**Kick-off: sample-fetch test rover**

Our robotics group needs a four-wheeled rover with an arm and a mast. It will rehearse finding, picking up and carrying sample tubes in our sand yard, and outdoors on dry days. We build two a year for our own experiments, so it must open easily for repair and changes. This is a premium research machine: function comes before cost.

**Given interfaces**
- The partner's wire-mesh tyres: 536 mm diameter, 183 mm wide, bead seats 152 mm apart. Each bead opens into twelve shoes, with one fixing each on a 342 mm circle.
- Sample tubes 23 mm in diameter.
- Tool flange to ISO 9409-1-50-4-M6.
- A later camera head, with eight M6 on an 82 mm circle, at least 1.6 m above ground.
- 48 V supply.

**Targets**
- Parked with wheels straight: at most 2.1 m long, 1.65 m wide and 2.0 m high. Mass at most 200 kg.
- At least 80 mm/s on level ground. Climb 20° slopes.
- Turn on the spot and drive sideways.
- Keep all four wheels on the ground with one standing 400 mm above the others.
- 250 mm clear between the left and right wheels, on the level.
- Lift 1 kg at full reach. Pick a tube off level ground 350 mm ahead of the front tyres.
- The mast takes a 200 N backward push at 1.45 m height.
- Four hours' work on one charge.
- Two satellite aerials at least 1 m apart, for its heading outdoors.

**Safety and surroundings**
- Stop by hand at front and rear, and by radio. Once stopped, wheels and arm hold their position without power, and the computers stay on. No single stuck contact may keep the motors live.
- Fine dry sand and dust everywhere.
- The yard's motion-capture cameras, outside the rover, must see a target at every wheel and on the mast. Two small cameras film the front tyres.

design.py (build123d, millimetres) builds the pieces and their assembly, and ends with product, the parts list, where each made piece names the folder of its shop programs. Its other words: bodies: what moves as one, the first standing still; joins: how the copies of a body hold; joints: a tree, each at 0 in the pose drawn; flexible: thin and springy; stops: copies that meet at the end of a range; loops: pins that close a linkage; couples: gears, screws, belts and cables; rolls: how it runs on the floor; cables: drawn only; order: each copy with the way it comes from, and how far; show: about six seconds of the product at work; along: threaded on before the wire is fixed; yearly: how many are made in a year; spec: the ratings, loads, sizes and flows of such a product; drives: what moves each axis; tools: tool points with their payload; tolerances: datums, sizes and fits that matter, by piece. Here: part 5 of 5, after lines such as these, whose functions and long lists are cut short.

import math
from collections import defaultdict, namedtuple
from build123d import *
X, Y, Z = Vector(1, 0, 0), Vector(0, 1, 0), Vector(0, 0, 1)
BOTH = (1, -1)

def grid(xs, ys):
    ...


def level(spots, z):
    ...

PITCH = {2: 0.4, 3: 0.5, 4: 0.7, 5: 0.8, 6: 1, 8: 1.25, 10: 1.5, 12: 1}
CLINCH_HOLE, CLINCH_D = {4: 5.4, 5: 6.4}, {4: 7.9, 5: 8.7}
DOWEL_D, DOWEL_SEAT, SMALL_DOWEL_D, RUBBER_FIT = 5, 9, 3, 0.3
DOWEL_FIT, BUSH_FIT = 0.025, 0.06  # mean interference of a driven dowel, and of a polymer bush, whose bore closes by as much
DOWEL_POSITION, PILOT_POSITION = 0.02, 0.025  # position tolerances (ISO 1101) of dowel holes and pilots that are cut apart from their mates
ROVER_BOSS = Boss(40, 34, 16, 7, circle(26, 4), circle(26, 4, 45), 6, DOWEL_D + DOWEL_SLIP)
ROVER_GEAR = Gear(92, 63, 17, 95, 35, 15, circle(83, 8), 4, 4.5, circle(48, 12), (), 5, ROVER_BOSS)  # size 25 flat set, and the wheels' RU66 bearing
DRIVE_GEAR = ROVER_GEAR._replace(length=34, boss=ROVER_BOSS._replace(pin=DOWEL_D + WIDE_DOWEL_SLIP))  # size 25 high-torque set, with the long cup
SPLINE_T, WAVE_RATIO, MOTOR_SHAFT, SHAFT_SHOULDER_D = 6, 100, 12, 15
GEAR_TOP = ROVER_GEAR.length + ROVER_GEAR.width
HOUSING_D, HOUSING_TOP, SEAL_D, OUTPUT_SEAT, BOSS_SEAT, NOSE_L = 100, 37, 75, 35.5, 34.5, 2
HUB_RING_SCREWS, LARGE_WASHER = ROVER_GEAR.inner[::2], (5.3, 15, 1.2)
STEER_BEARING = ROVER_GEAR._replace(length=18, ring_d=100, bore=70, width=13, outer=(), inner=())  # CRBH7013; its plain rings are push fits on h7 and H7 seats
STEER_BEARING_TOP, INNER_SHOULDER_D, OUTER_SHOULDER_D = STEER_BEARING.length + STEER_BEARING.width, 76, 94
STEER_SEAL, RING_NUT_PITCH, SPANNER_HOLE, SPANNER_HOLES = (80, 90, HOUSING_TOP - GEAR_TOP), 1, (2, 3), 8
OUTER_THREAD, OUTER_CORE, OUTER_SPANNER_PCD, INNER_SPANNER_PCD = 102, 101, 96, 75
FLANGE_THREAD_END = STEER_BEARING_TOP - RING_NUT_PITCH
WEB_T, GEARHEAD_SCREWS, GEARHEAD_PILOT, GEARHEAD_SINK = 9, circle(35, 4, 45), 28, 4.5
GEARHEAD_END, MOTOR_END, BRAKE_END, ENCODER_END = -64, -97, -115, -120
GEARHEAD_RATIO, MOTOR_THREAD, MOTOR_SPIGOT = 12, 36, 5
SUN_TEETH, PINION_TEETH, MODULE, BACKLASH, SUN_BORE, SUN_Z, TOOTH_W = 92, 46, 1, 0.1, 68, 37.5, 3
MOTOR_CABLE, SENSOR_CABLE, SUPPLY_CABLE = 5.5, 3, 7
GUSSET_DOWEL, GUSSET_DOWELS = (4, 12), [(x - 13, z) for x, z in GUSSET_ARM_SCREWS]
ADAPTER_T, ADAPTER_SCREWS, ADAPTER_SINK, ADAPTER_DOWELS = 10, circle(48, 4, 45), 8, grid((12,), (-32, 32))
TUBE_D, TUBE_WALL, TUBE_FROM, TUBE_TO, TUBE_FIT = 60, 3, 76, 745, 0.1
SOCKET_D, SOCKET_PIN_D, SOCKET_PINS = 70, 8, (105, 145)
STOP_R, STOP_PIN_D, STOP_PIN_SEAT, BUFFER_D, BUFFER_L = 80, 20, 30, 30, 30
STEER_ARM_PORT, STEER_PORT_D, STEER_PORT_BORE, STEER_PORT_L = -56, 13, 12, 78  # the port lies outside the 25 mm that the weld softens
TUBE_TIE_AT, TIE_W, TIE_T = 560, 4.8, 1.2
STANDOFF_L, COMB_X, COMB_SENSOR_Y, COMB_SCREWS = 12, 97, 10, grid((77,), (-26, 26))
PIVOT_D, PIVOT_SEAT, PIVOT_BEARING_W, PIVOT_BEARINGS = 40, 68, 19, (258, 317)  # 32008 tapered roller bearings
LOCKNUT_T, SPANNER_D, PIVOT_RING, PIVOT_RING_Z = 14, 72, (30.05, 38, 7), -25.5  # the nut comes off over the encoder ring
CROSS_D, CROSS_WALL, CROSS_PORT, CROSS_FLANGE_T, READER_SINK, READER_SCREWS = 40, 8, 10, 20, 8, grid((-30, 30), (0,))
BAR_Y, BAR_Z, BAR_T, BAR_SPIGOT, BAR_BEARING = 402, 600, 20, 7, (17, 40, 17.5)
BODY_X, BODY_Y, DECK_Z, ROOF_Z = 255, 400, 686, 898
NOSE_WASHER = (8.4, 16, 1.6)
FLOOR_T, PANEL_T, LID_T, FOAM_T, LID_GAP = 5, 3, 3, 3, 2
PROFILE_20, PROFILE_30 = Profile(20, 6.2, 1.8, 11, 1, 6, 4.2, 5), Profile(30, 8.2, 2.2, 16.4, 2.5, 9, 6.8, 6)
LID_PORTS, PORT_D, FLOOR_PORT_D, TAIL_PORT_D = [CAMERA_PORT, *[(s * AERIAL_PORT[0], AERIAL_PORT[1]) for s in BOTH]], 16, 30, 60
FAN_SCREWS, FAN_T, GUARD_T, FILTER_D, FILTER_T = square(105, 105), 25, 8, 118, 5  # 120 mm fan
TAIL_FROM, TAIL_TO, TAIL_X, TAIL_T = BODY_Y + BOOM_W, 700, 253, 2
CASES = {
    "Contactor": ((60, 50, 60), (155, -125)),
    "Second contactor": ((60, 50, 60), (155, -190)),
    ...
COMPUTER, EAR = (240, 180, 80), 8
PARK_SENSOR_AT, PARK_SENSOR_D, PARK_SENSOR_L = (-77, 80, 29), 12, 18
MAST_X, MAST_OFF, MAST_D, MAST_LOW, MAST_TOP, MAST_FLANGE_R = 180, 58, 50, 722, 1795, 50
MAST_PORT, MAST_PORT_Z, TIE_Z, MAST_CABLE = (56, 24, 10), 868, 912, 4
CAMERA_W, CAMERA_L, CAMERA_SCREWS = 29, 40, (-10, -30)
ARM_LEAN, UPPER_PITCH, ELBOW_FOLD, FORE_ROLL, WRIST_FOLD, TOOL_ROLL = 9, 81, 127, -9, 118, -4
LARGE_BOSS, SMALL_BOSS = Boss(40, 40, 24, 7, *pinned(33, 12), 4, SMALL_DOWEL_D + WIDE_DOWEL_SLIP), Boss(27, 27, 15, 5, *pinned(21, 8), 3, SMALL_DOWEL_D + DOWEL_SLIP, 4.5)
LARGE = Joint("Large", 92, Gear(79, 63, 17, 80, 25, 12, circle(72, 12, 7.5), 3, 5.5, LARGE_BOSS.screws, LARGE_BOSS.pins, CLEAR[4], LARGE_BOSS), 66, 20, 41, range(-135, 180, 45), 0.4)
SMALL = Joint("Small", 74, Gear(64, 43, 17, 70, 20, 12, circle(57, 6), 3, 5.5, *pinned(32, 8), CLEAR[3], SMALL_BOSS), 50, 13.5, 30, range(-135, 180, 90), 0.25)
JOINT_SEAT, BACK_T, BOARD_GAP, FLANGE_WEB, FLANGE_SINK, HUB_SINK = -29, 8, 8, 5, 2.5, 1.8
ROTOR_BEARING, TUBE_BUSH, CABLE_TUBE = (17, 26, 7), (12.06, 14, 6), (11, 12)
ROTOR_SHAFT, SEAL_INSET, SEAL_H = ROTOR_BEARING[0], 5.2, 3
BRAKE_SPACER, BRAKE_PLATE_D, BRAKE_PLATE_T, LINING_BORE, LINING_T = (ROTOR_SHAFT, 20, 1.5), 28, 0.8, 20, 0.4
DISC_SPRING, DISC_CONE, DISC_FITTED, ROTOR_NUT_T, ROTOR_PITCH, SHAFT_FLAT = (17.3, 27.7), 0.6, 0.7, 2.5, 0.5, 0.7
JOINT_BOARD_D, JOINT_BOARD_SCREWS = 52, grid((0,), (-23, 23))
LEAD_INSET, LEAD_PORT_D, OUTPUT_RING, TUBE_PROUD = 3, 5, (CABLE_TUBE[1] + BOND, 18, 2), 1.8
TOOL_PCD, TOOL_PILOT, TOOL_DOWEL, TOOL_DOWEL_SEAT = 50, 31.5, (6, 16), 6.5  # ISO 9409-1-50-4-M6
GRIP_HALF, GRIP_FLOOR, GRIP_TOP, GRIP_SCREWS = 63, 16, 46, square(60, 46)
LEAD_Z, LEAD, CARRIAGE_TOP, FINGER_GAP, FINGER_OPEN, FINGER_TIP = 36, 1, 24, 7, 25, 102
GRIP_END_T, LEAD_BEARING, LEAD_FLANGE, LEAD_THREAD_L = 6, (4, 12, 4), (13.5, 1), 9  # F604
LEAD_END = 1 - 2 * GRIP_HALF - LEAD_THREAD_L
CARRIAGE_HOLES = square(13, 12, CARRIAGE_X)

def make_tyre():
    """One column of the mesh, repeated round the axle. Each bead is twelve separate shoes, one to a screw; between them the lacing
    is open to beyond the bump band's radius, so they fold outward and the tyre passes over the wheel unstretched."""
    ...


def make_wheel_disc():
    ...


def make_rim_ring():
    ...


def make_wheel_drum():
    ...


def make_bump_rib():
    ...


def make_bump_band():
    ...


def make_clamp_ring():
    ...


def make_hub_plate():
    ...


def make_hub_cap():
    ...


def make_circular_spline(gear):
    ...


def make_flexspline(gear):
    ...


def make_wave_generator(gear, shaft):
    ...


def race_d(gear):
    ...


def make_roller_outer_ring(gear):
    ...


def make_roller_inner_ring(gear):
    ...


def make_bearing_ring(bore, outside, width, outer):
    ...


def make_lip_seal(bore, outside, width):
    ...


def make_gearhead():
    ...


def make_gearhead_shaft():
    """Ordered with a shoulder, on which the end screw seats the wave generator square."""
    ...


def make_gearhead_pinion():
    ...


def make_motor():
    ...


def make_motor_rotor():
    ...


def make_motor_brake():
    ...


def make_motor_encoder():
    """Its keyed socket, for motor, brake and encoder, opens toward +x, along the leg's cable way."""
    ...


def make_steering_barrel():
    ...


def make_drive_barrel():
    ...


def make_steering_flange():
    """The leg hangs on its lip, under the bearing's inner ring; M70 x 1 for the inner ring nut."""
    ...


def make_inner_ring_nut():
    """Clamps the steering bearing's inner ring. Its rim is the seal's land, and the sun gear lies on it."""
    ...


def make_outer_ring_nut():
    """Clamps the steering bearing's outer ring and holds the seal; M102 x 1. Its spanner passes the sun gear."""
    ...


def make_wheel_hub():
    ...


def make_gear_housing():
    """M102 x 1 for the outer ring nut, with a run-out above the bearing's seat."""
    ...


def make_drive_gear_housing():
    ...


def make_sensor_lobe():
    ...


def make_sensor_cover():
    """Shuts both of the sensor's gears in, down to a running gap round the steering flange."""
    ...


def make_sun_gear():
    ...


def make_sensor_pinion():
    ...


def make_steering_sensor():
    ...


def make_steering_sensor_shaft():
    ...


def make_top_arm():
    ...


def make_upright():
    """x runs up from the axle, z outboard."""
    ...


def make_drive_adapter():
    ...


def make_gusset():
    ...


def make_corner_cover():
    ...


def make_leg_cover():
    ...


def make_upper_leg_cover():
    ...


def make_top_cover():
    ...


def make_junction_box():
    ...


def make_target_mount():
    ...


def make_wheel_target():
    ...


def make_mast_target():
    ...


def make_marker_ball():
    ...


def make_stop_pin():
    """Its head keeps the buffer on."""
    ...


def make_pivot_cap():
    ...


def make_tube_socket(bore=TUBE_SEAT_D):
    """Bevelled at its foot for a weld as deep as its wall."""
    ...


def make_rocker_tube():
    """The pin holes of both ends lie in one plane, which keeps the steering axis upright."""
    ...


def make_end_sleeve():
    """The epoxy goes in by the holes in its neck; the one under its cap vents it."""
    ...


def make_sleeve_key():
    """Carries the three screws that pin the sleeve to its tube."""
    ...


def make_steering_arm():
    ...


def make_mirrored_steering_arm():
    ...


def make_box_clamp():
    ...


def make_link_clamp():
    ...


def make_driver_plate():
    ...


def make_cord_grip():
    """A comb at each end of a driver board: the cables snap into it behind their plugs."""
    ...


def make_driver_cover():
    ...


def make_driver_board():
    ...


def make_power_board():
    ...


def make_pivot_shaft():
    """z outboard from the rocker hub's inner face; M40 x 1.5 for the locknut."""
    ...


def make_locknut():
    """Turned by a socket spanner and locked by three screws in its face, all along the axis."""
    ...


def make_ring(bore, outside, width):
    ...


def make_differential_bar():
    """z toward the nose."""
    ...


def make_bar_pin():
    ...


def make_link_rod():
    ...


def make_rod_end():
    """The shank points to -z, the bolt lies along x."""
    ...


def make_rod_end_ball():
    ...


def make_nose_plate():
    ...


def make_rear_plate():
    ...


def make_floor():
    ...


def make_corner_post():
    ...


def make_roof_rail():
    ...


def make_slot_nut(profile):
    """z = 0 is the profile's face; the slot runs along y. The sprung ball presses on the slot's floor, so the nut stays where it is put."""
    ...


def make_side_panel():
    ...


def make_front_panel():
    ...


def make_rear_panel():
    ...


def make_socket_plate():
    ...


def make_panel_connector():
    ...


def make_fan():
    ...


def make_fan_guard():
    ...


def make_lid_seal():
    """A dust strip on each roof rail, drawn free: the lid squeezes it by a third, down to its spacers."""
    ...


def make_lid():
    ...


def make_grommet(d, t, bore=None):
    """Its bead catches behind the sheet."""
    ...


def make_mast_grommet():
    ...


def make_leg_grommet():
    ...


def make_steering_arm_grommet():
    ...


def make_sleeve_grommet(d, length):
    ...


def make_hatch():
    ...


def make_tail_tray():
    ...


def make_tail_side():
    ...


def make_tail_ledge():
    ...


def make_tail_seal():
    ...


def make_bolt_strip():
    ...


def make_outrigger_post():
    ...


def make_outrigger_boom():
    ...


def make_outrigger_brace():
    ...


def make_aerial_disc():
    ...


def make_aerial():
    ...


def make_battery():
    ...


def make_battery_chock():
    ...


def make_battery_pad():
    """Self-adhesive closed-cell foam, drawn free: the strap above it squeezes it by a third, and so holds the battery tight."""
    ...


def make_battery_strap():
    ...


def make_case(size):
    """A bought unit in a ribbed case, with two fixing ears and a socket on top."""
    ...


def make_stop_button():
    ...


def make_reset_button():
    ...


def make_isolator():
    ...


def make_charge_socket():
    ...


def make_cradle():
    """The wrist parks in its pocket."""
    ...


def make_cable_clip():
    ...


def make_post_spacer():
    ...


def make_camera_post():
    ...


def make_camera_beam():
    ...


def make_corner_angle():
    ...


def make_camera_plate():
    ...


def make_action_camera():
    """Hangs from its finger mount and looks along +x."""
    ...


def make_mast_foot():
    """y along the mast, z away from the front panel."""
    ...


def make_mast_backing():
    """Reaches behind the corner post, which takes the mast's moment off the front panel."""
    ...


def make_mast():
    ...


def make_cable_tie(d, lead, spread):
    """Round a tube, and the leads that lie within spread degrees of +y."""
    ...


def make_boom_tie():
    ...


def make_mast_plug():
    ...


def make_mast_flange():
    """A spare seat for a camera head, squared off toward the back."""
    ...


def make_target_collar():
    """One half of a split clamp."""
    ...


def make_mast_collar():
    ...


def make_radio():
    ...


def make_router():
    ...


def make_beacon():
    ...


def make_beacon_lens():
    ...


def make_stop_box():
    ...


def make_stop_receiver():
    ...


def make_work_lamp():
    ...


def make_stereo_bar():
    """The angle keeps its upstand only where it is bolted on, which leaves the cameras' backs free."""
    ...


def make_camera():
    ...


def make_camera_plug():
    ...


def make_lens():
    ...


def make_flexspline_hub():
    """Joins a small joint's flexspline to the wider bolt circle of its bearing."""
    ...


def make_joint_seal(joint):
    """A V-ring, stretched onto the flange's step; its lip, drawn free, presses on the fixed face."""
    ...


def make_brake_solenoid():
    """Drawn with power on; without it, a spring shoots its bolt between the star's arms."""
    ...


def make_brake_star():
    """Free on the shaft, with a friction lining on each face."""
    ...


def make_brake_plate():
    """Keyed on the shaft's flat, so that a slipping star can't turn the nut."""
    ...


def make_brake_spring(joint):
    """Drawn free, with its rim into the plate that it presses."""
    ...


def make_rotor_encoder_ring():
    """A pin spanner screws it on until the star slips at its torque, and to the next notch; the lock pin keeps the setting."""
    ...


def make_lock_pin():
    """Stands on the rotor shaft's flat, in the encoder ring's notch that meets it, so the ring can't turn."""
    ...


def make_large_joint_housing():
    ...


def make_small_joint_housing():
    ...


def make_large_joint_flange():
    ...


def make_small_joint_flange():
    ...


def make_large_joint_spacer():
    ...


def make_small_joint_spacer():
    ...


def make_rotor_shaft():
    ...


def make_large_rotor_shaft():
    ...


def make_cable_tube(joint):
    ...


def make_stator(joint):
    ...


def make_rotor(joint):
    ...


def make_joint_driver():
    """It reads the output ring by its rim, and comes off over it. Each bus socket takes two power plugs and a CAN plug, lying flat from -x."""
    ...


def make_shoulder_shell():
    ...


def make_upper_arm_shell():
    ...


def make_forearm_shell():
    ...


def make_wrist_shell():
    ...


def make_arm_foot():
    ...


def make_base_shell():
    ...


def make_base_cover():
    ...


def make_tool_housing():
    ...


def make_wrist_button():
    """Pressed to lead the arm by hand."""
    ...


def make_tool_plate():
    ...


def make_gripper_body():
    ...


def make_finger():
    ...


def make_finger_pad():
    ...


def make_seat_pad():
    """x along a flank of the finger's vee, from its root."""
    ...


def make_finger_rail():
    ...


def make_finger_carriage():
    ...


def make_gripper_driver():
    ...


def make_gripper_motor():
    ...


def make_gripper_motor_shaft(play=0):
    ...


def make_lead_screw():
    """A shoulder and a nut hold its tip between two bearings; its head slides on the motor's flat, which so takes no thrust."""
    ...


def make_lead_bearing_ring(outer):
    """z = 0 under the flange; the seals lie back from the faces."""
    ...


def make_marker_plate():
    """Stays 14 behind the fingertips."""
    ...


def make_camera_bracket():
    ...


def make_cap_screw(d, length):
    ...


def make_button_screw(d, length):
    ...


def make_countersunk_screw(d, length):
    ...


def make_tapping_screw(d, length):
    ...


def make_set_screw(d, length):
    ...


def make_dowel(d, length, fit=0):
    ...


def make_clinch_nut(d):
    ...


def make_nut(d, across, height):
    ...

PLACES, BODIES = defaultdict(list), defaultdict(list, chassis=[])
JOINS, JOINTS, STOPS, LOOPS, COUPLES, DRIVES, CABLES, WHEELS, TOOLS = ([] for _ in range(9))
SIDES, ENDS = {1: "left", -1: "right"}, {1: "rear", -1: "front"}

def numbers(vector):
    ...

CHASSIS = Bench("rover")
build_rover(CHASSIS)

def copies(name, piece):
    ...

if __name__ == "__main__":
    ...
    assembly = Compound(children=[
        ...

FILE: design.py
        *copies("Tube socket", make_tube_socket()),  # Tube socket
        *copies("Pivot shaft", make_pivot_shaft()),  # Pivot shaft
        *copies("Pivot cap", make_pivot_cap()),  # Pivot cap
        *copies("Stop pin", make_stop_pin()),  # Stop pin
        *copies("Stop buffer", make_ring(STOP_PIN_D, BUFFER_D, BUFFER_L)),  # Stop buffer
        *copies("Rocker tube", make_rocker_tube()),  # Rocker tube
        *copies("Box clamp", make_box_clamp()),  # Box clamp
        *copies("Link clamp", make_link_clamp()),  # Link clamp
        *copies("End sleeve", make_end_sleeve()),  # End sleeve
        *copies("Sleeve key", make_sleeve_key()),  # Sleeve key
        *copies("Steering arm", make_steering_arm()),  # Steering arm
        *copies("Steering arm grommet", make_steering_arm_grommet()),  # Steering arm grommet
        *copies("Driver plate", make_driver_plate()),  # Driver plate
        *copies("Clinch nut M4", make_clinch_nut(4)),  # Clinch nut M4
        *copies("Cord grip", make_cord_grip()),  # Cord grip
        *copies("Standoff", make_ring(3, 4.2, STANDOFF_L)),  # Standoff
        *copies("Driver board", make_driver_board()),  # Driver board
        *copies("Driver cover", make_driver_cover()),  # Driver cover
        *copies("Top arm", make_top_arm()),  # Top arm
        *copies("Steering barrel", make_steering_barrel()),  # Steering barrel
        *copies("Gearhead", make_gearhead()),  # Gearhead
        *copies("Gearhead shaft", make_gearhead_shaft()),  # Gearhead shaft
        *copies("Gearhead pinion", make_gearhead_pinion()),  # Gearhead pinion
        *copies("Motor", make_motor()),  # Motor
        *copies("Motor rotor", make_motor_rotor()),  # Motor rotor
        *copies("Motor brake", make_motor_brake()),  # Motor brake
        *copies("Motor encoder", make_motor_encoder()),  # Motor encoder
        *copies("Drive circular spline", make_circular_spline(DRIVE_GEAR)),  # Drive circular spline
        *copies("Drive flexspline", make_flexspline(DRIVE_GEAR)),  # Drive flexspline
        *copies("Drive wave generator", make_wave_generator(DRIVE_GEAR, MOTOR_SHAFT)),  # Drive wave generator
        *copies("Steering circular spline", make_circular_spline(ROVER_GEAR)),  # Steering circular spline
        *copies("Steering flexspline", make_flexspline(ROVER_GEAR)),  # Steering flexspline
        *copies("Steering wave generator", make_wave_generator(ROVER_GEAR, MOTOR_SHAFT)),  # Steering wave generator
        *copies("Large washer", make_ring(*LARGE_WASHER)),  # Large washer
        *copies("Gear housing", make_gear_housing()),  # Gear housing
        *copies("Drive gear housing", make_drive_gear_housing()),  # Drive gear housing
        *copies("Drive roller outer ring", make_roller_outer_ring(ROVER_GEAR)),  # Drive roller outer ring
        *copies("Drive roller inner ring", make_roller_inner_ring(ROVER_GEAR)),  # Drive roller inner ring
        *copies("Output seal", make_lip_seal(SEAL_D, ROVER_GEAR.ring_d, HOUSING_TOP - GEAR_TOP)),  # Output seal
        *copies("Dowel 5x40", make_dowel(DOWEL_D, 40)),  # Dowel 5x40
        *copies("Steering flange", make_steering_flange()),  # Steering flange
        *copies("Steering roller outer ring", make_roller_outer_ring(STEER_BEARING)),  # Steering roller outer ring
        *copies("Steering roller inner ring", make_roller_inner_ring(STEER_BEARING)),  # Steering roller inner ring
        *copies("Inner ring nut", make_inner_ring_nut()),  # Inner ring nut
        *copies("Outer ring nut", make_outer_ring_nut()),  # Outer ring nut
        *copies("Steering seal", make_lip_seal(*STEER_SEAL)),  # Steering seal
        *copies("Sun gear", make_sun_gear()),  # Sun gear
        *copies("Sensor lobe", make_sensor_lobe()),  # Sensor lobe
        *copies("Steering sensor", make_steering_sensor()),  # Steering sensor
        *copies("Steering sensor shaft", make_steering_sensor_shaft()),  # Steering sensor shaft
        *copies("Sensor nut", make_nut(10, 16, 5)),  # Sensor nut
        *copies("Sensor pinion", make_sensor_pinion()),  # Sensor pinion
        *copies("Sensor cover", make_sensor_cover()),  # Sensor cover
        *copies("Upright", make_upright()),  # Upright
        *copies("Corner cover", make_corner_cover()),  # Corner cover
        *copies("Gusset", make_gusset()),  # Gusset
        *copies("Dowel 5x16", make_dowel(DOWEL_D, 16, DOWEL_FIT)),  # Dowel 5x16
        *copies("Dowel 8x70", make_dowel(SOCKET_PIN_D, SOCKET_D, DOWEL_FIT)),  # Dowel 8x70
        *copies("Dowel 3x8", make_dowel(SMALL_DOWEL_D, 8)),  # Dowel 3x8
        *copies("Dowel 3x24", make_dowel(SMALL_DOWEL_D, 24, DOWEL_FIT)),  # Dowel 3x24
        *copies("Dowel 4x12", make_dowel(*GUSSET_DOWEL, DOWEL_FIT)),  # Dowel 4x12
        *copies("Drive adapter", make_drive_adapter()),  # Drive adapter
        *copies("Drive barrel", make_drive_barrel()),  # Drive barrel
        *copies("Wheel hub", make_wheel_hub()),  # Wheel hub
        *copies("Junction box", make_junction_box()),  # Junction box
        *copies("Leg cover", make_leg_cover()),  # Leg cover
        *copies("Upper leg cover", make_upper_leg_cover()),  # Upper leg cover
        *copies("Top cover", make_top_cover()),  # Top cover
        *copies("Leg grommet", make_leg_grommet()),  # Leg grommet
        *copies("Target mount", make_target_mount()),  # Target mount
        *copies("Wheel target", make_wheel_target()),  # Wheel target
        *copies("Marker ball", make_marker_ball()),  # Marker ball
        *copies("Wheel disc", make_wheel_disc()),  # Wheel disc
        *copies("Wheel drum", make_wheel_drum()),  # Wheel drum
        *copies("Bump rib", make_bump_rib()),  # Bump rib
        *copies("Bump band", make_bump_band()),  # Bump band
        *copies("Rim ring", make_rim_ring()),  # Rim ring
        *copies("Tyre", make_tyre()),  # Tyre
        *copies("Clamp ring", make_clamp_ring()),  # Clamp ring
        *copies("Hub plate", make_hub_plate()),  # Hub plate
        *copies("Hub cap", make_hub_cap()),  # Hub cap
        *copies("Mirrored steering arm", make_mirrored_steering_arm()),  # Mirrored steering arm
        *copies("Locknut", make_locknut()),  # Locknut
        *copies("Pivot encoder ring", make_ring(*PIVOT_RING)),  # Pivot encoder ring
        *copies("Nose plate", make_nose_plate()),  # Nose plate
        *copies("Washer M8", make_ring(*NOSE_WASHER)),  # Washer M8
        *copies("Rear plate", make_rear_plate()),  # Rear plate
        *copies("Bar pin", make_bar_pin()),  # Bar pin
        *copies("Differential bar", make_differential_bar()),  # Differential bar
        *copies("Bar bearing outer ring", make_bearing_ring(*BAR_BEARING, True)),  # Bar bearing outer ring
        *copies("Bar bearing inner ring", make_bearing_ring(*BAR_BEARING, False)),  # Bar bearing inner ring
        *copies("Bar washer", make_ring(8.4, 24, 2)),  # Bar washer
        *copies("Lock nut M8", make_nut(8, 13, 9.2)),  # Lock nut M8
        *copies("Link rod", make_link_rod()),  # Link rod
        *copies("Rod end", make_rod_end()),  # Rod end
        *copies("Rod end ball", make_rod_end_ball()),  # Rod end ball
        *copies("Jam nut", make_nut(10, 16, 5)),  # Jam nut
        *copies("Floor", make_floor()),  # Floor
        *copies("Corner post", make_corner_post()),  # Corner post
        *copies("Slot nut M5", make_slot_nut(PROFILE_20)),  # Slot nut M5
        *copies("Mast backing", make_mast_backing()),  # Mast backing
        *copies("Floor grommet", make_grommet(FLOOR_PORT_D, FLOOR_T)),  # Floor grommet
        *copies("Battery chock", make_battery_chock()),  # Battery chock
        *copies("Battery", make_battery()),  # Battery
        *copies("Battery pad", make_battery_pad()),  # Battery pad
        *copies("Battery strap", make_battery_strap()),  # Battery strap
        *copies("Contactor", make_case(CASES["Contactor"][0])),  # Contactor
        *copies("Second contactor", make_case(CASES["Second contactor"][0])),  # Second contactor
        *copies("Precharge relay", make_case(CASES["Precharge relay"][0])),  # Precharge relay
        *copies("Safety relay", make_case(CASES["Safety relay"][0])),  # Safety relay
        *copies("Arm converter", make_case(CASES["Arm converter"][0])),  # Arm converter
        *copies("Logic converter", make_case(CASES["Logic converter"][0])),  # Logic converter
        *copies("Inertial unit", make_case(CASES["Inertial unit"][0])),  # Inertial unit
        *copies("Motion controller", make_case(CASES["Motion controller"][0])),  # Motion controller
        *copies("Network switch", make_case(CASES["Network switch"][0])),  # Network switch
        *copies("Power board", make_power_board()),  # Power board
        *copies("Roof rail", make_roof_rail()),  # Roof rail
        *copies("Side panel", make_side_panel()),  # Side panel
        *copies("Fan", make_fan()),  # Fan
        *copies("Fan filter", make_ring(0, FILTER_D, FILTER_T)),  # Fan filter
        *copies("Fan guard", make_fan_guard()),  # Fan guard
        *copies("Socket plate", make_socket_plate()),  # Socket plate
        *copies("Panel connector", make_panel_connector()),  # Panel connector
        *copies("Rear panel", make_rear_panel()),  # Rear panel
        *copies("Tail grommet", make_grommet(TAIL_PORT_D, PANEL_T)),  # Tail grommet
        *copies("Outrigger post", make_outrigger_post()),  # Outrigger post
        *copies("Outrigger boom", make_outrigger_boom()),  # Outrigger boom
        *copies("Outrigger brace", make_outrigger_brace()),  # Outrigger brace
        *copies("Aerial disc", make_aerial_disc()),  # Aerial disc
        *copies("Aerial", make_aerial()),  # Aerial
        *copies("Tail tray", make_tail_tray()),  # Tail tray
        *copies("Tail side", make_tail_side()),  # Tail side
        *copies("Tail ledge", make_tail_ledge()),  # Tail ledge
        *copies("Tail seal", make_tail_seal()),  # Tail seal
        *copies("Tray grommet", make_grommet(TAIL_PORT_D, TAIL_T)),  # Tray grommet
        *copies("Navigation computer", make_case(COMPUTER)),  # Navigation computer
        *copies("Lock nut M4", make_nut(4, 7, 5)),  # Lock nut M4
        *copies("Stop button", make_stop_button()),  # Stop button
        *copies("Reset button", make_reset_button()),  # Reset button
        *copies("Switch nut", make_nut(22, 27, 5)),  # Switch nut
        *copies("Isolator", make_isolator()),  # Isolator
        *copies("Charge socket", make_charge_socket()),  # Charge socket
        *copies("Bolt strip", make_bolt_strip()),  # Bolt strip
        *copies("Lock nut M5", make_nut(5, 8, 6.2)),  # Lock nut M5
        *copies("Front panel", make_front_panel()),  # Front panel
        *copies("Clinch nut M5", make_clinch_nut(5)),  # Clinch nut M5
        *copies("Mast grommet", make_mast_grommet()),  # Mast grommet
        *copies("Cradle", make_cradle()),  # Cradle
        *copies("Park sensor", make_ring(0, PARK_SENSOR_D, PARK_SENSOR_L)),  # Park sensor
        *copies("Cable clip", make_cable_clip()),  # Cable clip
        *copies("Mast foot", make_mast_foot()),  # Mast foot
        *copies("Mast", make_mast()),  # Mast
        *copies("Mast plug", make_mast_plug()),  # Mast plug
        *copies("Mast collar", make_mast_collar()),  # Mast collar
        *copies("Radio", make_radio()),  # Radio
        *copies("Router", make_router()),  # Router
        *copies("Work lamp", make_work_lamp()),  # Work lamp
        *copies("Beacon", make_beacon()),  # Beacon
        *copies("Beacon lens", make_beacon_lens()),  # Beacon lens
        *copies("Stop receiver", make_stop_receiver()),  # Stop receiver
        *copies("Stop box", make_stop_box()),  # Stop box
        *copies("Cable tie", make_cable_tie(MAST_D, MAST_CABLE, 75)),  # Cable tie
        *copies("Tube tie", make_cable_tie(TUBE_D, MOTOR_CABLE, 12)),  # Tube tie
        *copies("Boom tie", make_boom_tie()),  # Boom tie
        *copies("Target collar", make_target_collar()),  # Target collar
        *copies("Green target collar", make_target_collar()),  # Green target collar
        *copies("Tapping screw 3.9x16", make_tapping_screw(3.9, 16)),  # Tapping screw 3.9x16
        *copies("Mast target", make_mast_target()),  # Mast target
        *copies("Mast flange", make_mast_flange()),  # Mast flange
        *copies("Stereo bar", make_stereo_bar()),  # Stereo bar
        *copies("Camera", make_camera()),  # Camera
        *copies("Lens", make_lens()),  # Lens
        *copies("Camera plug", make_camera_plug()),  # Camera plug
        *copies("Camera post", make_camera_post()),  # Camera post
        *copies("Camera beam", make_camera_beam()),  # Camera beam
        *copies("Slot nut M6", make_slot_nut(PROFILE_30)),  # Slot nut M6
        *copies("Corner angle", make_corner_angle()),  # Corner angle
        *copies("Camera plate", make_camera_plate()),  # Camera plate
        *copies("Action camera", make_action_camera()),  # Action camera
        *copies("Post spacer", make_post_spacer()),  # Post spacer
        *copies("Lid seal", make_lid_seal()),  # Lid seal
        *copies("Lid spacer", make_ring(5.3, 10, LID_GAP)),  # Lid spacer
        *copies("Lid", make_lid()),  # Lid
        *copies("Lid grommet", make_grommet(PORT_D, LID_T, MAST_CABLE)),  # Lid grommet
        *copies("Arm foot", make_arm_foot()),  # Arm foot
        *copies("Base shell", make_base_shell()),  # Base shell
        *copies("Base cover", make_base_cover()),  # Base cover
        *copies("Large joint housing", make_large_joint_housing()),  # Large joint housing
        *copies("Rotor bearing outer ring", make_bearing_ring(*ROTOR_BEARING, True)),  # Rotor bearing outer ring
        *copies("Rotor bearing inner ring", make_bearing_ring(*ROTOR_BEARING, False)),  # Rotor bearing inner ring
        *copies("Large stator", make_stator(LARGE)),  # Large stator
        *copies("Large rotor", make_rotor(LARGE)),  # Large rotor
        *copies("Rotor shaft", make_rotor_shaft()),  # Rotor shaft
        *copies("Large rotor shaft", make_large_rotor_shaft()),  # Large rotor shaft
        *copies("Tube bush", make_ring(TUBE_BUSH[0] + BUSH_FIT, TUBE_BUSH[1] + BUSH_FIT, TUBE_BUSH[2])),  # Tube bush
        *copies("Brake solenoid", make_brake_solenoid()),  # Brake solenoid
        *copies("Brake star", make_brake_star()),  # Brake star
        *copies("Brake spacer", make_ring(*BRAKE_SPACER)),  # Brake spacer
        *copies("Brake plate", make_brake_plate()),  # Brake plate
        *copies("Large brake spring", make_brake_spring(LARGE)),  # Large brake spring
        *copies("Small brake spring", make_brake_spring(SMALL)),  # Small brake spring
        *copies("Lead grommet", make_sleeve_grommet(LEAD_PORT_D, BACK_T)),  # Lead grommet
        *copies("Rotor encoder ring", make_rotor_encoder_ring()),  # Rotor encoder ring
        *copies("Lock pin", make_lock_pin()),  # Lock pin
        *copies("Large joint driver", make_joint_driver()),  # Large joint driver
        *copies("Large circular spline", make_circular_spline(LARGE.gear)),  # Large circular spline
        *copies("Large flexspline", make_flexspline(LARGE.gear)),  # Large flexspline
        *copies("Large wave generator", make_wave_generator(LARGE.gear, ROTOR_SHAFT)),  # Large wave generator
        *copies("Large joint spacer", make_large_joint_spacer()),  # Large joint spacer
        *copies("Large roller outer ring", make_roller_outer_ring(LARGE.gear)),  # Large roller outer ring
        *copies("Large roller inner ring", make_roller_inner_ring(LARGE.gear)),  # Large roller inner ring
        *copies("Large joint flange", make_large_joint_flange()),  # Large joint flange
        *copies("Large joint seal", make_joint_seal(LARGE)),  # Large joint seal
        *copies("Cable tube", make_cable_tube(SMALL)),  # Cable tube
        *copies("Large cable tube", make_cable_tube(LARGE)),  # Large cable tube
        *copies("Output encoder ring", make_ring(*OUTPUT_RING)),  # Output encoder ring
        *copies("Shoulder shell", make_shoulder_shell()),  # Shoulder shell
        *copies("Upper arm shell", make_upper_arm_shell()),  # Upper arm shell
        *copies("Forearm shell", make_forearm_shell()),  # Forearm shell
        *copies("Small joint housing", make_small_joint_housing()),  # Small joint housing
        *copies("Small stator", make_stator(SMALL)),  # Small stator
        *copies("Small rotor", make_rotor(SMALL)),  # Small rotor
        *copies("Small joint driver", make_joint_driver()),  # Small joint driver
        *copies("Small circular spline", make_circular_spline(SMALL.gear)),  # Small circular spline
        *copies("Small flexspline", make_flexspline(SMALL.gear)),  # Small flexspline
        *copies("Flexspline hub", make_flexspline_hub()),  # Flexspline hub
        *copies("Small wave generator", make_wave_generator(SMALL.gear, ROTOR_SHAFT)),  # Small wave generator
        *copies("Small joint spacer", make_small_joint_spacer()),  # Small joint spacer
        *copies("Small roller outer ring", make_roller_outer_ring(SMALL.gear)),  # Small roller outer ring
        *copies("Small roller inner ring", make_roller_inner_ring(SMALL.gear)),  # Small roller inner ring
        *copies("Small joint flange", make_small_joint_flange()),  # Small joint flange
        *copies("Small joint seal", make_joint_seal(SMALL)),  # Small joint seal
        *copies("Wrist shell", make_wrist_shell()),  # Wrist shell
        *copies("Tool joint housing", make_small_joint_housing()),  # Tool joint housing
        *copies("Tool housing", make_tool_housing()),  # Tool housing
        *copies("Wrist button", make_wrist_button()),  # Wrist button

        *copies("Dowel 6x16", make_dowel(*TOOL_DOWEL)),  # Dowel 6x16
        *copies("Tool plate", make_tool_plate()),  # Tool plate
        *copies("Camera bracket", make_camera_bracket()),  # Camera bracket
        *copies("Gripper body", make_gripper_body()),  # Gripper body
        *copies("Gripper driver", make_gripper_driver()),  # Gripper driver
        *copies("Finger rail", make_finger_rail()),  # Finger rail
        *copies("Finger carriage", make_finger_carriage()),  # Finger carriage
        *copies("Finger", make_finger()),  # Finger
        *copies("Finger pad", make_finger_pad()),  # Finger pad
        *copies("Seat pad", make_seat_pad()),  # Seat pad
        *copies("Lead nut", make_ring(5.06, 8.94, 10)),  # Lead nut
        *copies("Lead screw", make_lead_screw()),  # Lead screw
        *copies("Lead bearing outer ring", make_lead_bearing_ring(True)),  # Lead bearing outer ring
        *copies("Lead bearing inner ring", make_lead_bearing_ring(False)),  # Lead bearing inner ring
        *copies("Gripper motor", make_gripper_motor()),  # Gripper motor
        *copies("Gripper motor shaft", make_gripper_motor_shaft()),  # Gripper motor shaft
        *copies("Marker plate", make_marker_plate()),  # Marker plate
        *copies("Hatch", make_hatch()),  # Hatch
        *copies("Button screw M3x8", make_button_screw(3, 8)),  # Button screw M3x8
        *copies("Button screw M4x10", make_button_screw(4, 10)),  # Button screw M4x10
        *copies("Button screw M4x12", make_button_screw(4, 12)),  # Button screw M4x12
        *copies("Button screw M4x8", make_button_screw(4, 8)),  # Button screw M4x8
        *copies("Button screw M5x10", make_button_screw(5, 10)),  # Button screw M5x10
        *copies("Button screw M5x8", make_button_screw(5, 8)),  # Button screw M5x8
        *copies("Countersunk screw M3x8", make_countersunk_screw(3, 8)),  # Countersunk screw M3x8
        *copies("Countersunk screw M5x16", make_countersunk_screw(5, 16)),  # Countersunk screw M5x16
        *copies("Screw M2x6", make_cap_screw(2, 6)),  # Screw M2x6
        *copies("Screw M2x8", make_cap_screw(2, 8)),  # Screw M2x8
        *copies("Screw M3x10", make_cap_screw(3, 10)),  # Screw M3x10
        *copies("Screw M3x16", make_cap_screw(3, 16)),  # Screw M3x16
        *copies("Screw M3x20", make_cap_screw(3, 20)),  # Screw M3x20
        *copies("Screw M3x30", make_cap_screw(3, 30)),  # Screw M3x30
        *copies("Screw M3x8", make_cap_screw(3, 8)),  # Screw M3x8
        *copies("Screw M4x12", make_cap_screw(4, 12)),  # Screw M4x12
        *copies("Screw M4x16", make_cap_screw(4, 16)),  # Screw M4x16
        *copies("Screw M4x14", make_cap_screw(4, 14)),  # Screw M4x14
        *copies("Screw M4x18", make_cap_screw(4, 18)),  # Screw M4x18
        *copies("Screw M4x25", make_cap_screw(4, 25)),  # Screw M4x25
        *copies("Screw M4x30", make_cap_screw(4, 30)),  # Screw M4x30
        *copies("Screw M4x55", make_cap_screw(4, 55)),  # Screw M4x55
        *copies("Screw M5x12", make_cap_screw(5, 12)),  # Screw M5x12
        *copies("Screw M5x16", make_cap_screw(5, 16)),  # Screw M5x16
        *copies("Screw M5x18", make_cap_screw(5, 18)),  # Screw M5x18
        *copies("Screw M5x25", make_cap_screw(5, 25)),  # Screw M5x25
        *copies("Screw M5x30", make_cap_screw(5, 30)),  # Screw M5x30
        *copies("Screw M5x70", make_cap_screw(5, 70)),  # Screw M5x70
        *copies("Screw M6x10", make_cap_screw(6, 10)),  # Screw M6x10
        *copies("Screw M6x12", make_cap_screw(6, 12)),  # Screw M6x12
        *copies("Screw M6x25", make_cap_screw(6, 25)),  # Screw M6x25
        *copies("Screw M6x30", make_cap_screw(6, 30)),  # Screw M6x30
        *copies("Screw M6x35", make_cap_screw(6, 35)),  # Screw M6x35
        *copies("Screw M8x20", make_cap_screw(8, 20)),  # Screw M8x20
        *copies("Screw M8x30", make_cap_screw(8, 30)),  # Screw M8x30
        *copies("Screw M8x40", make_cap_screw(8, 40)),  # Screw M8x40
        *copies("Screw M8x50", make_cap_screw(8, 50)),  # Screw M8x50
        *copies("Screw M8x70", make_cap_screw(8, 70)),  # Screw M8x70
        *copies("Screw M8x75", make_cap_screw(8, 75)),  # Screw M8x75
        *copies("Set screw M3x4", make_set_screw(3, 4)),  # Set screw M3x4
        *copies("Set screw M3x6", make_set_screw(3, 6)),  # Set screw M3x6
        *copies("Set screw M3x8", make_set_screw(3, 8)),  # Set screw M3x8
        *copies("Tapping screw 2.9x13", make_tapping_screw(2.9, 13)),  # Tapping screw 2.9x13
        *copies("Tapping screw 2.9x9.5", make_tapping_screw(2.9, 9.5)),  # Tapping screw 2.9x9.5
    ])


def made(material, finish, *names):
    return {name: {"folder": name.lower().replace(" ", "_"), "material": material, "finish": finish} for name in names}


def threaded(material, finish, name, threads):
    return {name: made(material, finish, name)[name] | {"threads": threads}}


def bought(what, finish, grams, *threads, material="alloy steel 42CrMo4"):
    return {"bought": what, "finish": finish, "material": material, "grams": grams, "threads": [t for group in threads for t in group]}


def thread(d, points, way, depth, male=False, pitch=None):
    return [{"male": male, "d": d, "pitch": pitch or PITCH[d], "from": numbers(Vector(p)), "to": numbers(Vector(p) - way * depth)} for p in points]


def gear_set(size, gear, kind, grams):
    # Teeth, cup and boss are the catalogue's; the circular spline's flange and the boss's holes are ordered to suit
    name, boss = f"strain wave reducer, {kind}, 100:1", gear.boss
    return {
        f"{size} circular spline": bought(name, "steel", grams[0]),
        f"{size} flexspline": bought(name, "steel", grams[1], thread(boss.screw, level(boss.screws, gear.length - boss.hub), Z, boss.t)),
        f"{size} wave generator": bought(name, "steel", grams[2]),
    }


def roller_bearing(size, kind, grams, *threads):
    # Rings and races are the catalogue's; the holes are ordered to suit
    name = f"sealed crossed roller bearing {kind}"
    return {f"{size} roller outer ring": bought(name, "steel", grams[0], material=RACE), f"{size} roller inner ring": bought(name, "steel", grams[1], *threads, material=RACE)}


def dowelled(spots, z, face, *pilots):
    """A piece's dowel holes and the pilot that goes in with them, placed closely to each other on its seating face."""
    holes = [numbers(p) for p in level(spots, z)]
    features = [{"at": at, "size": "H7", "position": DOWEL_POSITION} for at in holes] + [{"at": at, "position": PILOT_POSITION} for at in pilots]
    return {"general": "ISO 2768-mK", "datums": [face, *holes[:2]], "features": features}


BAR, SHEET, RACE, EPDM = "aluminium 6061-T6", "aluminium 5052-H32", "bearing steel 100Cr6", "rubber EPDM"
BRIGHT, BLUE, GREEN, BLACK, WHITE = "aluminium", "#1428a0 plastic", "#2fcf6a plastic", "#15171b plastic", "#eef0f2 plastic"
HARD = "#5a5b56 anodised"  # hard anodised where a seal runs; threads, bearing seats and dowel holes are masked
MOTOR, GEARHEAD = "brushless motor 48 V 120 W with spring brake and encoder", "planetary gearbox 42 mm, 12:1"
GRIP_MOTOR, FEED = "DC motor 16 mm, 24 V 5 W, with 16:1 gearhead and encoder", "right and left lead screw 5 x 1 with two nuts"
GUIDE, EYE = "linear guide MGN7H with two carriages", "rod end M10 with 8 mm ball and high-misalignment spacers"
SENSOR, TOWER = "three-turn potentiometer 10k, sealed", "signal tower 12 V 2 W"
PIN_BRAKE = "spring-applied pin brake 24 V 1 W, with its friction-lined star"
STANDARDS = {"Screw": "ISO4762", "Button screw": "ISO7380", "Countersunk screw": "ISO10642", "Set screw": "ISO4026", "Tapping screw": "TAPPING"}

product = {
    "name": "Sample-fetch test rover",
    "yearly": 2,
    "pieces": {
        **made(BAR, BRIGHT, "Wheel disc", "Rim ring", "Hub plate", "Steering barrel", "Top arm", "Upright", "Drive adapter", "Gusset", "Rocker hub", "Pivot cap", "Tube socket",
               "Rocker tube", "End sleeve", "Sleeve key", "Steering arm", "Mirrored steering arm", "Box clamp", "Link clamp", "Pivot housing", "Stop plate", "Outer stop plate", "Cross tube",
               "Cross flange", "Side frame", "Nose plate", "Rear plate", "Floor", "Front panel", "Rear panel", "Socket plate", "Outrigger post", "Outrigger boom",
               "Outrigger brace", "Post spacer", "Camera plate", "Mast foot", "Mast backing", "Mast flange", "Stereo bar", "Battery chock", "Bolt strip",
               "Large joint spacer", "Small joint spacer", "Arm foot", "Gripper body", "Finger"),
        **made("aluminium 7075-T6", HARD, "Wheel hub"),
        **made("aluminium 7075-T6", BRIGHT, "Differential bar", "Large joint flange", "Small joint flange"),
        **threaded("aluminium 7075-T6", BRIGHT, "Steering flange", thread(STEER_BEARING.bore, [(0, 0, SUN_Z)], Z, SUN_Z - FLANGE_THREAD_END, True, RING_NUT_PITCH)),
        **threaded("aluminium 7075-T6", HARD, "Inner ring nut", thread(STEER_BEARING.bore, [(0, 0, SUN_Z)], Z, SUN_Z - STEER_BEARING_TOP, False, RING_NUT_PITCH)),
        **threaded(BAR, "black anodised", "Gear housing", thread(OUTER_THREAD, [(0, 0, HOUSING_TOP)], Z, HOUSING_TOP - GEAR_TOP, False, RING_NUT_PITCH)),
        **threaded("stainless steel 303", "stainless steel", "Outer ring nut", thread(OUTER_THREAD, [(0, 0, HOUSING_TOP)], Z, HOUSING_TOP - GEAR_TOP, True, RING_NUT_PITCH)),
        **made("aluminium 6063-T6", BRIGHT, "Corner post", "Roof rail", "Camera post", "Camera beam"),
        **made(SHEET, BRIGHT, "Wheel drum", "Bump rib", "Bump band", "Hub cap", "Driver plate", "Driver cover", "Side panel", "Aerial disc", "Battery strap"),
        **made(SHEET, "white paint", "Lid", "Tail tray", "Tail side", "Tail ledge", "Marker plate"),
        **made(SHEET, "#8a8f9c paint", "Hatch"),
        **made(BAR, "#123c78 anodised", "Clamp ring"),
        **made(BAR, "#8d918c anodised", "Drive barrel"),
        **made(BAR, "black anodised", "Drive gear housing", "Tool plate", "Mast plug", "Sun gear"),
        **made(BAR, "#eef0f2 paint", "Large joint housing", "Small joint housing", "Tool housing", "Base shell"),
        **made("stainless steel 303", "stainless steel", "Pivot shaft", "Stop pin", "Bar pin", "Link rod", "Rotor shaft", "Large rotor shaft", "Flexspline hub", "Lock pin"),
        **made("stainless steel 304", "stainless steel", "Brake plate"),
        **made("acetal (POM)", BLACK, "Sensor pinion"),
        **made("ABS", BLUE, "Leg cover", "Upper leg cover", "Top cover"),
        **made("PA12", BLUE, "Corner cover", "Cradle", "Base cover"),
        **made("PA12", BLACK, "Sensor lobe", "Sensor cover", "Cord grip", "Camera bracket", "Wheel target", "Mast target", "Fan guard", "Target collar", "Mast collar"),
        **made("PA12", GREEN, "Target mount"),
        **made("aluminium A356", "#eef0f2 paint", "Shoulder shell", "Upper arm shell", "Forearm shell", "Wrist shell"),
        **made("foam", "black rubber", "Lid seal", "Tail seal", "Battery pad"),
        **made("rubber NBR", "black rubber", "Finger pad", "Seat pad"),
        **made("FR4", "green", "Driver board", "Power board"),  # lacquered against dust once they are tested
        "Tool joint housing": {"folder": "small_joint_housing", "material": BAR, "finish": "black paint"},
        "Green target collar": {"folder": "target_collar", "material": "PA12", "finish": GREEN},
        "Tyre": {**bought("spring tyre 536 x 183, nickel-titanium wire mesh", "#4b4842 paint", 3000, material="stainless spring steel 301"), "flexible": True},
        **gear_set("Drive", DRIVE_GEAR, "high-torque cup set, size 25", (190, 100, 130)),
        **gear_set("Steering", ROVER_GEAR, "flat cup set, size 25", (110, 50, 80)),
        **gear_set("Large", LARGE.gear, "flat cup set, big bore, size 25", (100, 60, 80)),
        **gear_set("Small", SMALL.gear, "flat cup set, big bore, size 17", (50, 20, 30)),
        **roller_bearing("Drive", "RU66", (370, 250), thread(5, level(ROVER_GEAR.inner, GEAR_TOP), Z, ROVER_GEAR.width)),
        **roller_bearing("Steering", "CRBH7013, 70 x 100 x 13, C0 27.7 kN", (210, 170)),
        **roller_bearing("Large", "25 x 80 x 12", (250, 150)),
        **roller_bearing("Small", "RU42", (185, 105)),
        "Gearhead": bought(GEARHEAD, "steel", 320, thread(4, level(GEARHEAD_SCREWS, -WEB_T), Z, 10), thread(MOTOR_THREAD, [(0, 0, GEARHEAD_END)], -Z, MOTOR_SPIGOT + 2, pitch=1)),
        "Gearhead shaft": bought(GEARHEAD, "steel", 30, thread(5, [(0, 0, SPLINE_T - 0.3)], Z, 12)),
        "Gearhead pinion": bought(GEARHEAD, "steel", 10),
        "Motor": bought(MOTOR, "blackened steel", 170, thread(MOTOR_THREAD, [(0, 0, GEARHEAD_END + MOTOR_SPIGOT)], Z, MOTOR_SPIGOT, True, 1)),
        "Motor rotor": bought(MOTOR, "steel", 12),
        "Motor brake": bought(MOTOR, "steel", 90),
        "Motor encoder": bought(MOTOR, BLACK, 15, material="PA6"),
        "Output seal": bought("shaft seal 75 x 95 x 5", "black rubber", 20, material="rubber NBR"),
        "Steering seal": bought("shaft seal 80 x 90 x 5", "black rubber", 10, material="rubber NBR"),
        "Steering sensor": bought(SENSOR, "steel", 30, thread(10, [(0, 0, 10)], Z, 10, True, 0.75)),
        "Steering sensor shaft": bought(SENSOR, "steel", 10),
        "Junction box": bought("die-cast junction box 80 x 50 x 18 with terminals", "#a9adad paint", 90, material="aluminium A380"),
        "Marker ball": bought("reflective marker ball 10 on a stud", WHITE, 1, material="ABS"),
        **{f"Dowel {d}x{length}": bought(f"hardened dowel pin ISO 8734, {d} x {length}", "steel", round(0.0062 * d * d * length, 1), material=RACE)
           for d, length in ((3, 8), (3, 24), GUSSET_DOWEL, (5, 16), (5, 40), TOOL_DOWEL, (8, 70))},
        "Stop buffer": bought("polyurethane buffer sleeve 20 x 30 x 30, 95 Shore A", "black rubber", 14, material="TPU"),
        "Pivot bearing cup": bought("tapered roller bearing 32008", "steel", 150, material=RACE),
        "Pivot bearing cone": bought("tapered roller bearing 32008", "steel", 120, material=RACE),
        "Pivot seal": bought("shaft seal 50 x 68 x 8", "black rubber", 18, material="rubber NBR"),
        "Locknut": bought("bearing locknut M40 x 1.5 with three axial locking screws", "steel", 140, thread(PIVOT_D, [(0, 0, 0)], Z, LOCKNUT_T, pitch=1.5)),
        "Pivot encoder": bought("absolute ring encoder read head 5 V", "#1c6b35 plastic", 20, material="FR4"),
        "Pivot encoder ring": bought("magnetic encoder ring 30 x 38", "blackened steel", 20),
        "Bar bearing outer ring": bought("double-row ball bearing 3203-2RS", "steel", 66, material=RACE),
        "Bar bearing inner ring": bought("double-row ball bearing 3203-2RS", "steel", 30, material=RACE),
        "Bar washer": bought("large washer ISO 7093, 8.4 x 24 x 2", "zinc steel", 6),
        "Large washer": bought("large washer ISO 7093, 5.3 x 15 x 1.2", "zinc steel", 1.5),
        "Lid spacer": bought("spacer washer 5.3 x 10 x 2", "zinc steel", 1),
        "Rod end": bought(EYE, "zinc steel", 48, thread(10, [(0, 0, -20)], Z, 28, True)),
        "Rod end ball": bought(EYE, "steel", 40, material=RACE),
        "Slot nut M5": bought("T-slot nut with spring ball, slot 6, M5", "zinc steel", 2, thread(5, [(0, 0, -0.3)], Z, 4.7)),
        "Slot nut M6": bought("T-slot nut with spring ball, slot 8, M6", "zinc steel", 9, thread(6, [(0, 0, -0.3)], Z, 7.7)),
        "Corner angle": bought("die-cast corner bracket for 30 mm profile", BRIGHT, 20, material="aluminium A380"),
        "Panel connector": bought("hybrid panel socket with plug, 63 V 12 A and CAN", "steel", 35, thread(12, [(0, 0, 0)], Z, 8, True), material="brass C360"),
        "Fan": bought("fan 120 x 25, 12 V 2 W, with M4 inserts", BLACK, 150, thread(4, level(FAN_SCREWS, 0), Z, FAN_T), material="PBT-GF30"),
        "Battery": bought("LiFePO4 battery 48 V 30 Ah with management board, protection, thermistor, 50 A fuse and fused charge inlet", BLACK, 14500, material="ABS"),
        **dict.fromkeys(("Contactor", "Second contactor"), bought("DC contactor 48 V 100 A with mirror contact, coil 12 V 2 W", BLACK, 350, material="PA6")),
        "Precharge relay": bought("precharge relay 48 V 10 A with 10 ohm resistor, 5 A fuse and mirror contact, coil 12 V 1 W", BLACK, 120, material="PA6"),
        "Reset button": bought("reset push button switch 22 mm", BLUE, 30, thread(22, [(0, 0, 0)], Z, 12, True, 1), material="PA6"),
        "Fan filter": bought("open-cell filter mat for a 120 mm fan", BLACK, 2, material="foam"),
        "Safety relay": bought("two-channel safety relay 12 V 2 W with monitored reset, contactor feedback and timed outputs", "yellow plastic", 250, material="PA6"),
        "Arm converter": bought("DC-DC converter 48 V to 24 V 15 A, with output fuse and brake chopper", BRIGHT, 800, material=BAR),
        "Logic converter": bought("DC-DC converter 48 V to 12 V 12 A and 5 V 3 A", BRIGHT, 550, material=BAR),
        "Inertial unit": bought("inertial measurement unit 5 V 1 W", "orange paint", 55, material=BAR),
        "Motion controller": bought("motion controller with five CAN ports and digital inputs, 12 V 8 W", "dark grey paint", 600, material=BAR),
        "Network switch": bought("eight-port Ethernet switch, 12 V 40 W, of which 30 for PoE", "dark grey paint", 450, material=BAR),
        "Navigation computer": bought("fanless navigation computer 12 V 45 W, with two-aerial GNSS receiver card", "dark grey paint", 3600, material=BAR),
        "Stop button": bought("emergency stop mushroom switch 22 mm, two channels", "#d01c30 plastic", 45, thread(22, [(0, 0, 0)], Z, 12, True, 1), material="PA6"),
        "Isolator": bought("battery isolator switch 48 V 63 A", "#d0401c plastic", 90, thread(22, [(0, 0, 0)], Z, 12, True, 1), material="PA6"),
        "Charge socket": bought("two-pole charge socket 22 mm with cap, 63 V 15 A", BLACK, 30, thread(22, [(0, 0, 0)], Z, 12, True, 1), material="PA6"),
        "Switch nut": bought("panel nut for 22 mm switches", BLACK, 3, thread(22, [(0, 0, 5)], Z, 5, pitch=1), material="PA6"),
        **{f"{where} grommet": bought(f"rubber grommet for a {d} mm hole in {t} mm sheet", "black rubber", d / 10, material=EPDM)
           for where, d, t in (("Floor", FLOOR_PORT_D, FLOOR_T), ("Tail", TAIL_PORT_D, PANEL_T), ("Tray", TAIL_PORT_D, TAIL_T))},
        **{f"{where} grommet": bought(f"rubber sleeve grommet {d - 2} x {d}", "black rubber", grams, material=EPDM)
           for where, d, grams in (("Lead", LEAD_PORT_D, 0.2), ("Cross tube", CROSS_PORT, 0.4))},
        "Steering arm grommet": bought(f"rubber sleeve grommet {STEER_PORT_BORE} x {STEER_PORT_D}", "black rubber", 3, material=EPDM),
        "Lid grommet": bought(f"slit sealing grommet for a {MAST_CABLE} mm cable in a {PORT_D} mm hole", "black rubber", 2, material=EPDM),
        "Mast grommet": bought("oval rubber grommet 56 x 24", "black rubber", 4, material=EPDM),
        "Leg grommet": bought("slit strain-relief grommet 36 x 16 for two cables", "black rubber", 5, material=EPDM),
        **dict.fromkeys(("Cable tie", "Tube tie", "Boom tie"), {**bought(f"cable tie {TIE_W} mm", BLACK, 1, material="PA6"), "flexible": True}),
        "Park sensor": bought("optical proximity switch 12 mm, 12 V, range 80 mm", BLACK, 8, material="PA6"),
        "Cable clip": bought("self-adhesive cable clip 20 x 20", "white plastic", 2, material="PA6"),
        "Wrist button": bought("sealed push button 8 mm", BLACK, 1, material="PA6"),
        "Aerial": bought("helical GNSS aerial", BLACK, 40, thread(5, [(0, 0, 0)], -Z, 10), material="ABS"),
        "Mast": bought("carbon fibre tube 50 x 2", "#1b2126 plastic", 500, material="phenolic laminate"),
        "Stop box": bought("push button enclosure, one hole", WHITE, 110, thread(22, [(0, 0, 42)], Z, 12, pitch=1), material="PC"),
        "Stop receiver": bought("radio stop receiver 12 V 1 W", BLACK, 70, material="ABS"),
        "Beacon": bought(TOWER, WHITE, 110, material="PC"),
        "Beacon lens": bought(TOWER, "#d01c30 plastic", 35, material="PC"),
        "Work lamp": bought("LED work lamp 12 V 3 W", BLACK, 90, material=BAR),
        "Router": bought("outdoor access point with two aerials, PoE 6 W", WHITE, 320, material="ASA"),
        "Radio": bought("outdoor link radio, PoE 6 W", WHITE, 220, material="ASA"),
        "Camera": bought("machine vision camera 29 x 29, C mount, PoE 3 W", "#6b1830 paint", 80, thread(25.4, [(0, 0, 0)], Z, 6, pitch=0.794),
                         thread(3, [(0, -CAMERA_W / 2, z) for z in CAMERA_SCREWS], -Y, 7), material=BAR),
        "Lens": bought("wide-angle lens, C mount", "black paint", 160, thread(25.4, [(0, 0, 0)], Z, 4, True, 0.794), material=BAR),
        "Camera plug": bought("RJ45 plug with boot", BLACK, 3, material="PC"),
        "Action camera": bought("action camera 5 V 3 W with finger mount", BLACK, 185, thread(5, [(0, 0, 0)], Z, 10), material="PC"),
        "Rotor bearing outer ring": bought("double-row ball bearing 3803-2RS", "steel", 8, material=RACE),
        "Rotor bearing inner ring": bought("double-row ball bearing 3803-2RS", "steel", 4, material=RACE),
        "Rotor encoder ring": bought("magnetic encoder ring 28 on a threaded carrier, M17 x 0.5, with twelve lock notches", "blackened steel", 7, thread(ROTOR_SHAFT, [(0, 0, ROTOR_NUT_T)], Z, ROTOR_NUT_T, pitch=ROTOR_PITCH)),
        "Output encoder ring": bought("absolute magnetic encoder ring 12 x 18, radial", "blackened steel", 2),
        **dict.fromkeys(("Cable tube", "Large cable tube"), bought("precision stainless tube 12 x 0.5, ends rounded", "stainless steel", 10, material="stainless steel 304")),
        "Tube bush": bought("polymer plain bearing 12 x 14 x 6, bore E10 once pressed in", WHITE, 0.4, material="acetal (POM)"),
        "Brake solenoid": bought(PIN_BRAKE, "steel", 3),
        "Brake star": bought(PIN_BRAKE, "steel", 6),
        "Brake spacer": bought("spacer ring 17 x 20 x 1.5", "steel", 1),
        **{f"{joint.name} brake spring": {**bought(f"bearing preload disc spring 27.7 x 17.3 x {joint.spring}, {newtons} N", "blackened steel", 1, material="spring steel"), "flexible": True}
           for joint, newtons in ((LARGE, 73), (SMALL, 23))},
        **{f"{joint.name} joint seal": bought(f"slim V-ring seal {joint.d - 2 * SEAL_INSET:.0f} x {SEAL_H}", "black rubber", 1, material="rubber NBR") for joint in (LARGE, SMALL)},
        **{f"{joint.name} {part}": bought(f"frameless brushless motor {joint.stator} x {joint.length}, potted, 24 V {watts} W, {torque} N m", finish, grams * share)
           for joint, watts, torque, grams in ((LARGE, 80, 0.75, 220), (SMALL, 30, 0.2, 75)) for part, finish, share in (("stator", "copper", 0.75), ("rotor", "steel", 0.25))},
        **{f"{joint.name} joint driver": bought(f"round servo driver {JOINT_BOARD_D} mm, 24 V 10 A, with 20 A bus feed-through, CAN, brake output and two encoder read heads", "#1c6b35 plastic", 20, material="FR4") for joint in (LARGE, SMALL)},
        "Gripper driver": bought("DC servo driver 24 V 1 A in a sealed case, with H-bridge, current limit, encoder input, fuse and CAN", BRIGHT, 20, material=BAR),
        "Finger rail": bought(GUIDE, "steel", 25),
        "Finger carriage": bought(GUIDE, "steel", 15, thread(2, level(CARRIAGE_HOLES, CARRIAGE_TOP - GRIP_FLOOR), Z, 2.5)),
        "Gripper motor": bought(GRIP_MOTOR, "steel", 45),
        "Gripper motor shaft": bought(GRIP_MOTOR, "steel", 1),
        "Lead screw": bought(FEED, "steel", 18, thread(4, [(0, 0, LEAD_END + LEAD_THREAD_L)], Z, LEAD_THREAD_L, True)),
        "Lead bearing outer ring": bought("flanged ball bearing F604-2RS", "steel", 2, material=RACE),
        "Lead bearing inner ring": bought("flanged ball bearing F604-2RS", "steel", 0.6, material=RACE),
        "Lead nut": bought(FEED, "brass", 4, material="phosphor bronze"),
        "Standoff": {"bought": "STANDOFF M3x12"},
        "Washer M8": {"bought": "ISO7089 M8"},
        "Sensor nut": {"bought": "ISO4035 M10x0.75"},
        "Jam nut": {"bought": "ISO4035 M10"},
        **{f"Lock nut M{d}": {"bought": f"ISO10511 M{d}"} for d in (4, 5, 8)},
        **{f"Clinch nut M{d}": {"bought": f"CLINCH M{d}"} for d in CLINCH_HOLE},
        # Cap screws are class 12.9 in zinc flake; each screw in a metal thread without a lock nut is set in medium threadlocker
        **{name: {"bought": f"{STANDARDS[kind]} {size}", "finish": "zinc steel"} for name in PLACES for kind, _, size in [name.rpartition(" ")] if kind in STANDARDS},
        "Countersunk screw M3x8": {"bought": "ISO10642 M3x8", "finish": "#eef0f2 paint"},
    },
    "bodies": BODIES,
    "joins": JOINS,  # glue is retaining compound in machined seats and epoxy elsewhere; the gear housings' faces take flange sealant
    "tolerances": {
        **{name: dowelled(ROVER_BOSS.pins, ROVER_GEAR.length + 2, [race_d(ROVER_GEAR) / 2 - 2, 0, face], [ROVER_BOSS.bore / 2, 0, ROVER_GEAR.length - 1])
           for name, face in (("Steering flange", ROVER_GEAR.length), ("Wheel hub", GEAR_TOP))},
        **{f"{joint.name} joint flange": dowelled(joint.gear.dowels, 2, [race_d(joint.gear) / 2 - 2, 0, 0], [joint.gear.boss.bore / 2, 0, -joint.gear.width - 1]) for joint in (LARGE, SMALL)},
        "Flexspline hub": dowelled(SMALL.gear.dowels + SMALL_BOSS.pins, SMALL.gear.length - 3, [0, 19, SMALL.gear.length], [SMALL_BOSS.bore / 2, 0, SMALL.gear.length - 3]),
        **dict.fromkeys(("Upright", "Drive adapter"), dowelled(ADAPTER_DOWELS, 2, [-30, 0, 0])),
        "together": [["Gusset", "Top arm"]],  # each gusset is screwed on, and its three dowel holes are drilled and reamed through both; they stay a pair
    },
    "joints": JOINTS,
    "stops": STOPS,
    "loops": LOOPS,
    "couples": COUPLES,
    # Wheels and steering: 0.27 N m at 4,200 rpm through 1,200:1. The drivers limit the current to what the strain wave gears bear:
    #   140 N m on average and 204 at repeated peaks in the wheels' long cups, 75 and 110 in the steering's flat ones.
    # Arm: 0.75 and 0.2 N m through 100:1 at 75%; the gears bear 75 and 110 N m (size 25), 27 and 37 (size 17).
    #   Its brakes slip at 0.7 and 0.22 N m, which holds 70 and 22 N m at the joints and puts 38 N at most on a bolt.
    "drives": DRIVES,
    "tools": TOOLS,
    "rolls": {"along": [0, -1, 0], "wheels": WHEELS},
    # Supply:
    #   48 V battery rail, 25 A: battery with its own fuse - isolator - main fuse on the power board. The charge socket leads to the battery's own inlet.
    #   48 V motor rail, 20 A: through two contactors in series to four corner fuses and the arm's fuse. The safety relay feeds their coils
    #     and watches their mirror contacts. Either mushroom switch or the radio stop trips it: it tells the motion controller to halt the drives,
    #     drops both contactors 0.2 s later, and all fourteen brakes close. Only the reset button starts it again: the first contactor closes, the
    #     precharge relay fills the rail's 3 mF through 10 ohms (4.8 A at most) for 0.5 s, then the second contactor closes and the relay opens.
    #     The relay is fed from between the contactors, so no single stuck contact keeps the rail live.
    #   24 V, 15 A, fused: arm converter on the motor rail - six joint drivers in a chain, each with its motor, brake and two encoders - gripper
    #     driver, with the gripper's motor and encoder; 14 A with all motors at rated power. The bus is two 1.5 mm2 PTFE cores, each with its own
    #     shrouded 20 A bullet plug (pin for minus, socket for plus), and a CAN pair with a keyed plug. These are 4 across and pass the joints'
    #     11 mm bores one by one, after the wrist camera's Ethernet cable, which has a 10 mm round plug at the switch's end.
    #     The last joint's driver reads the wrist button.
    #   12 V, 12 A and 5 V, 3 A: logic converter on the battery rail - computer, motion controller, safety relay, fans, lamp, beacon,
    #     action cameras, and the switch, which feeds the stereo pair, the wrist camera, the router and the radio.
    #   Each corner: a hybrid cable (48 V, CAN) from its panel connector to its driver board, whose two servo modules (5 A, 15 A peak; logic from its own 12 V converter) and
    #     brake switches reach the wheel and the steering gearmotor (phases, brake, encoder); a third cable reads the steering sensor.
    #   Motion controller: CAN to the corners and the arm, both pivot encoders, the inertial unit, the park sensor and the safety relay's state. Computer: the two aerials.
    "cables": CABLES,
    "order": CHASSIS.steps,
    "show": [
        {"move": {"roll": 500}, "seconds": 1.2},
        {"move": {f"{ENDS[end]} {SIDES[side]} steering": 52 * side * end for side, end in grid(BOTH, BOTH)} | {"shoulder": 30}, "seconds": 1},
        {"move": {"shoulder": 81, "elbow": -189, "wrist": -146, "arm turn": ARM_LEAN, "forearm roll": -FORE_ROLL, "tool roll": 90, "grip": 18}, "seconds": 1.8},
        {"move": {"grip": 2}, "seconds": 0.5},
        {"move": {"shoulder": 30, "elbow": -120, "wrist": -90, "arm turn": 25, "forearm roll": 60, "tool roll": 0}, "seconds": 1.2},
    ],
    "spec": {
        "grams": 160000,
        "volts": 48,
        "loads": [{"on": "Mast-1", "newtons": 200, "way": [0, 1, 0], "at": [MAST_X, -BODY_Y - MAST_OFF - MAST_D / 2, 1450]}],  # a hand's push
    },
}
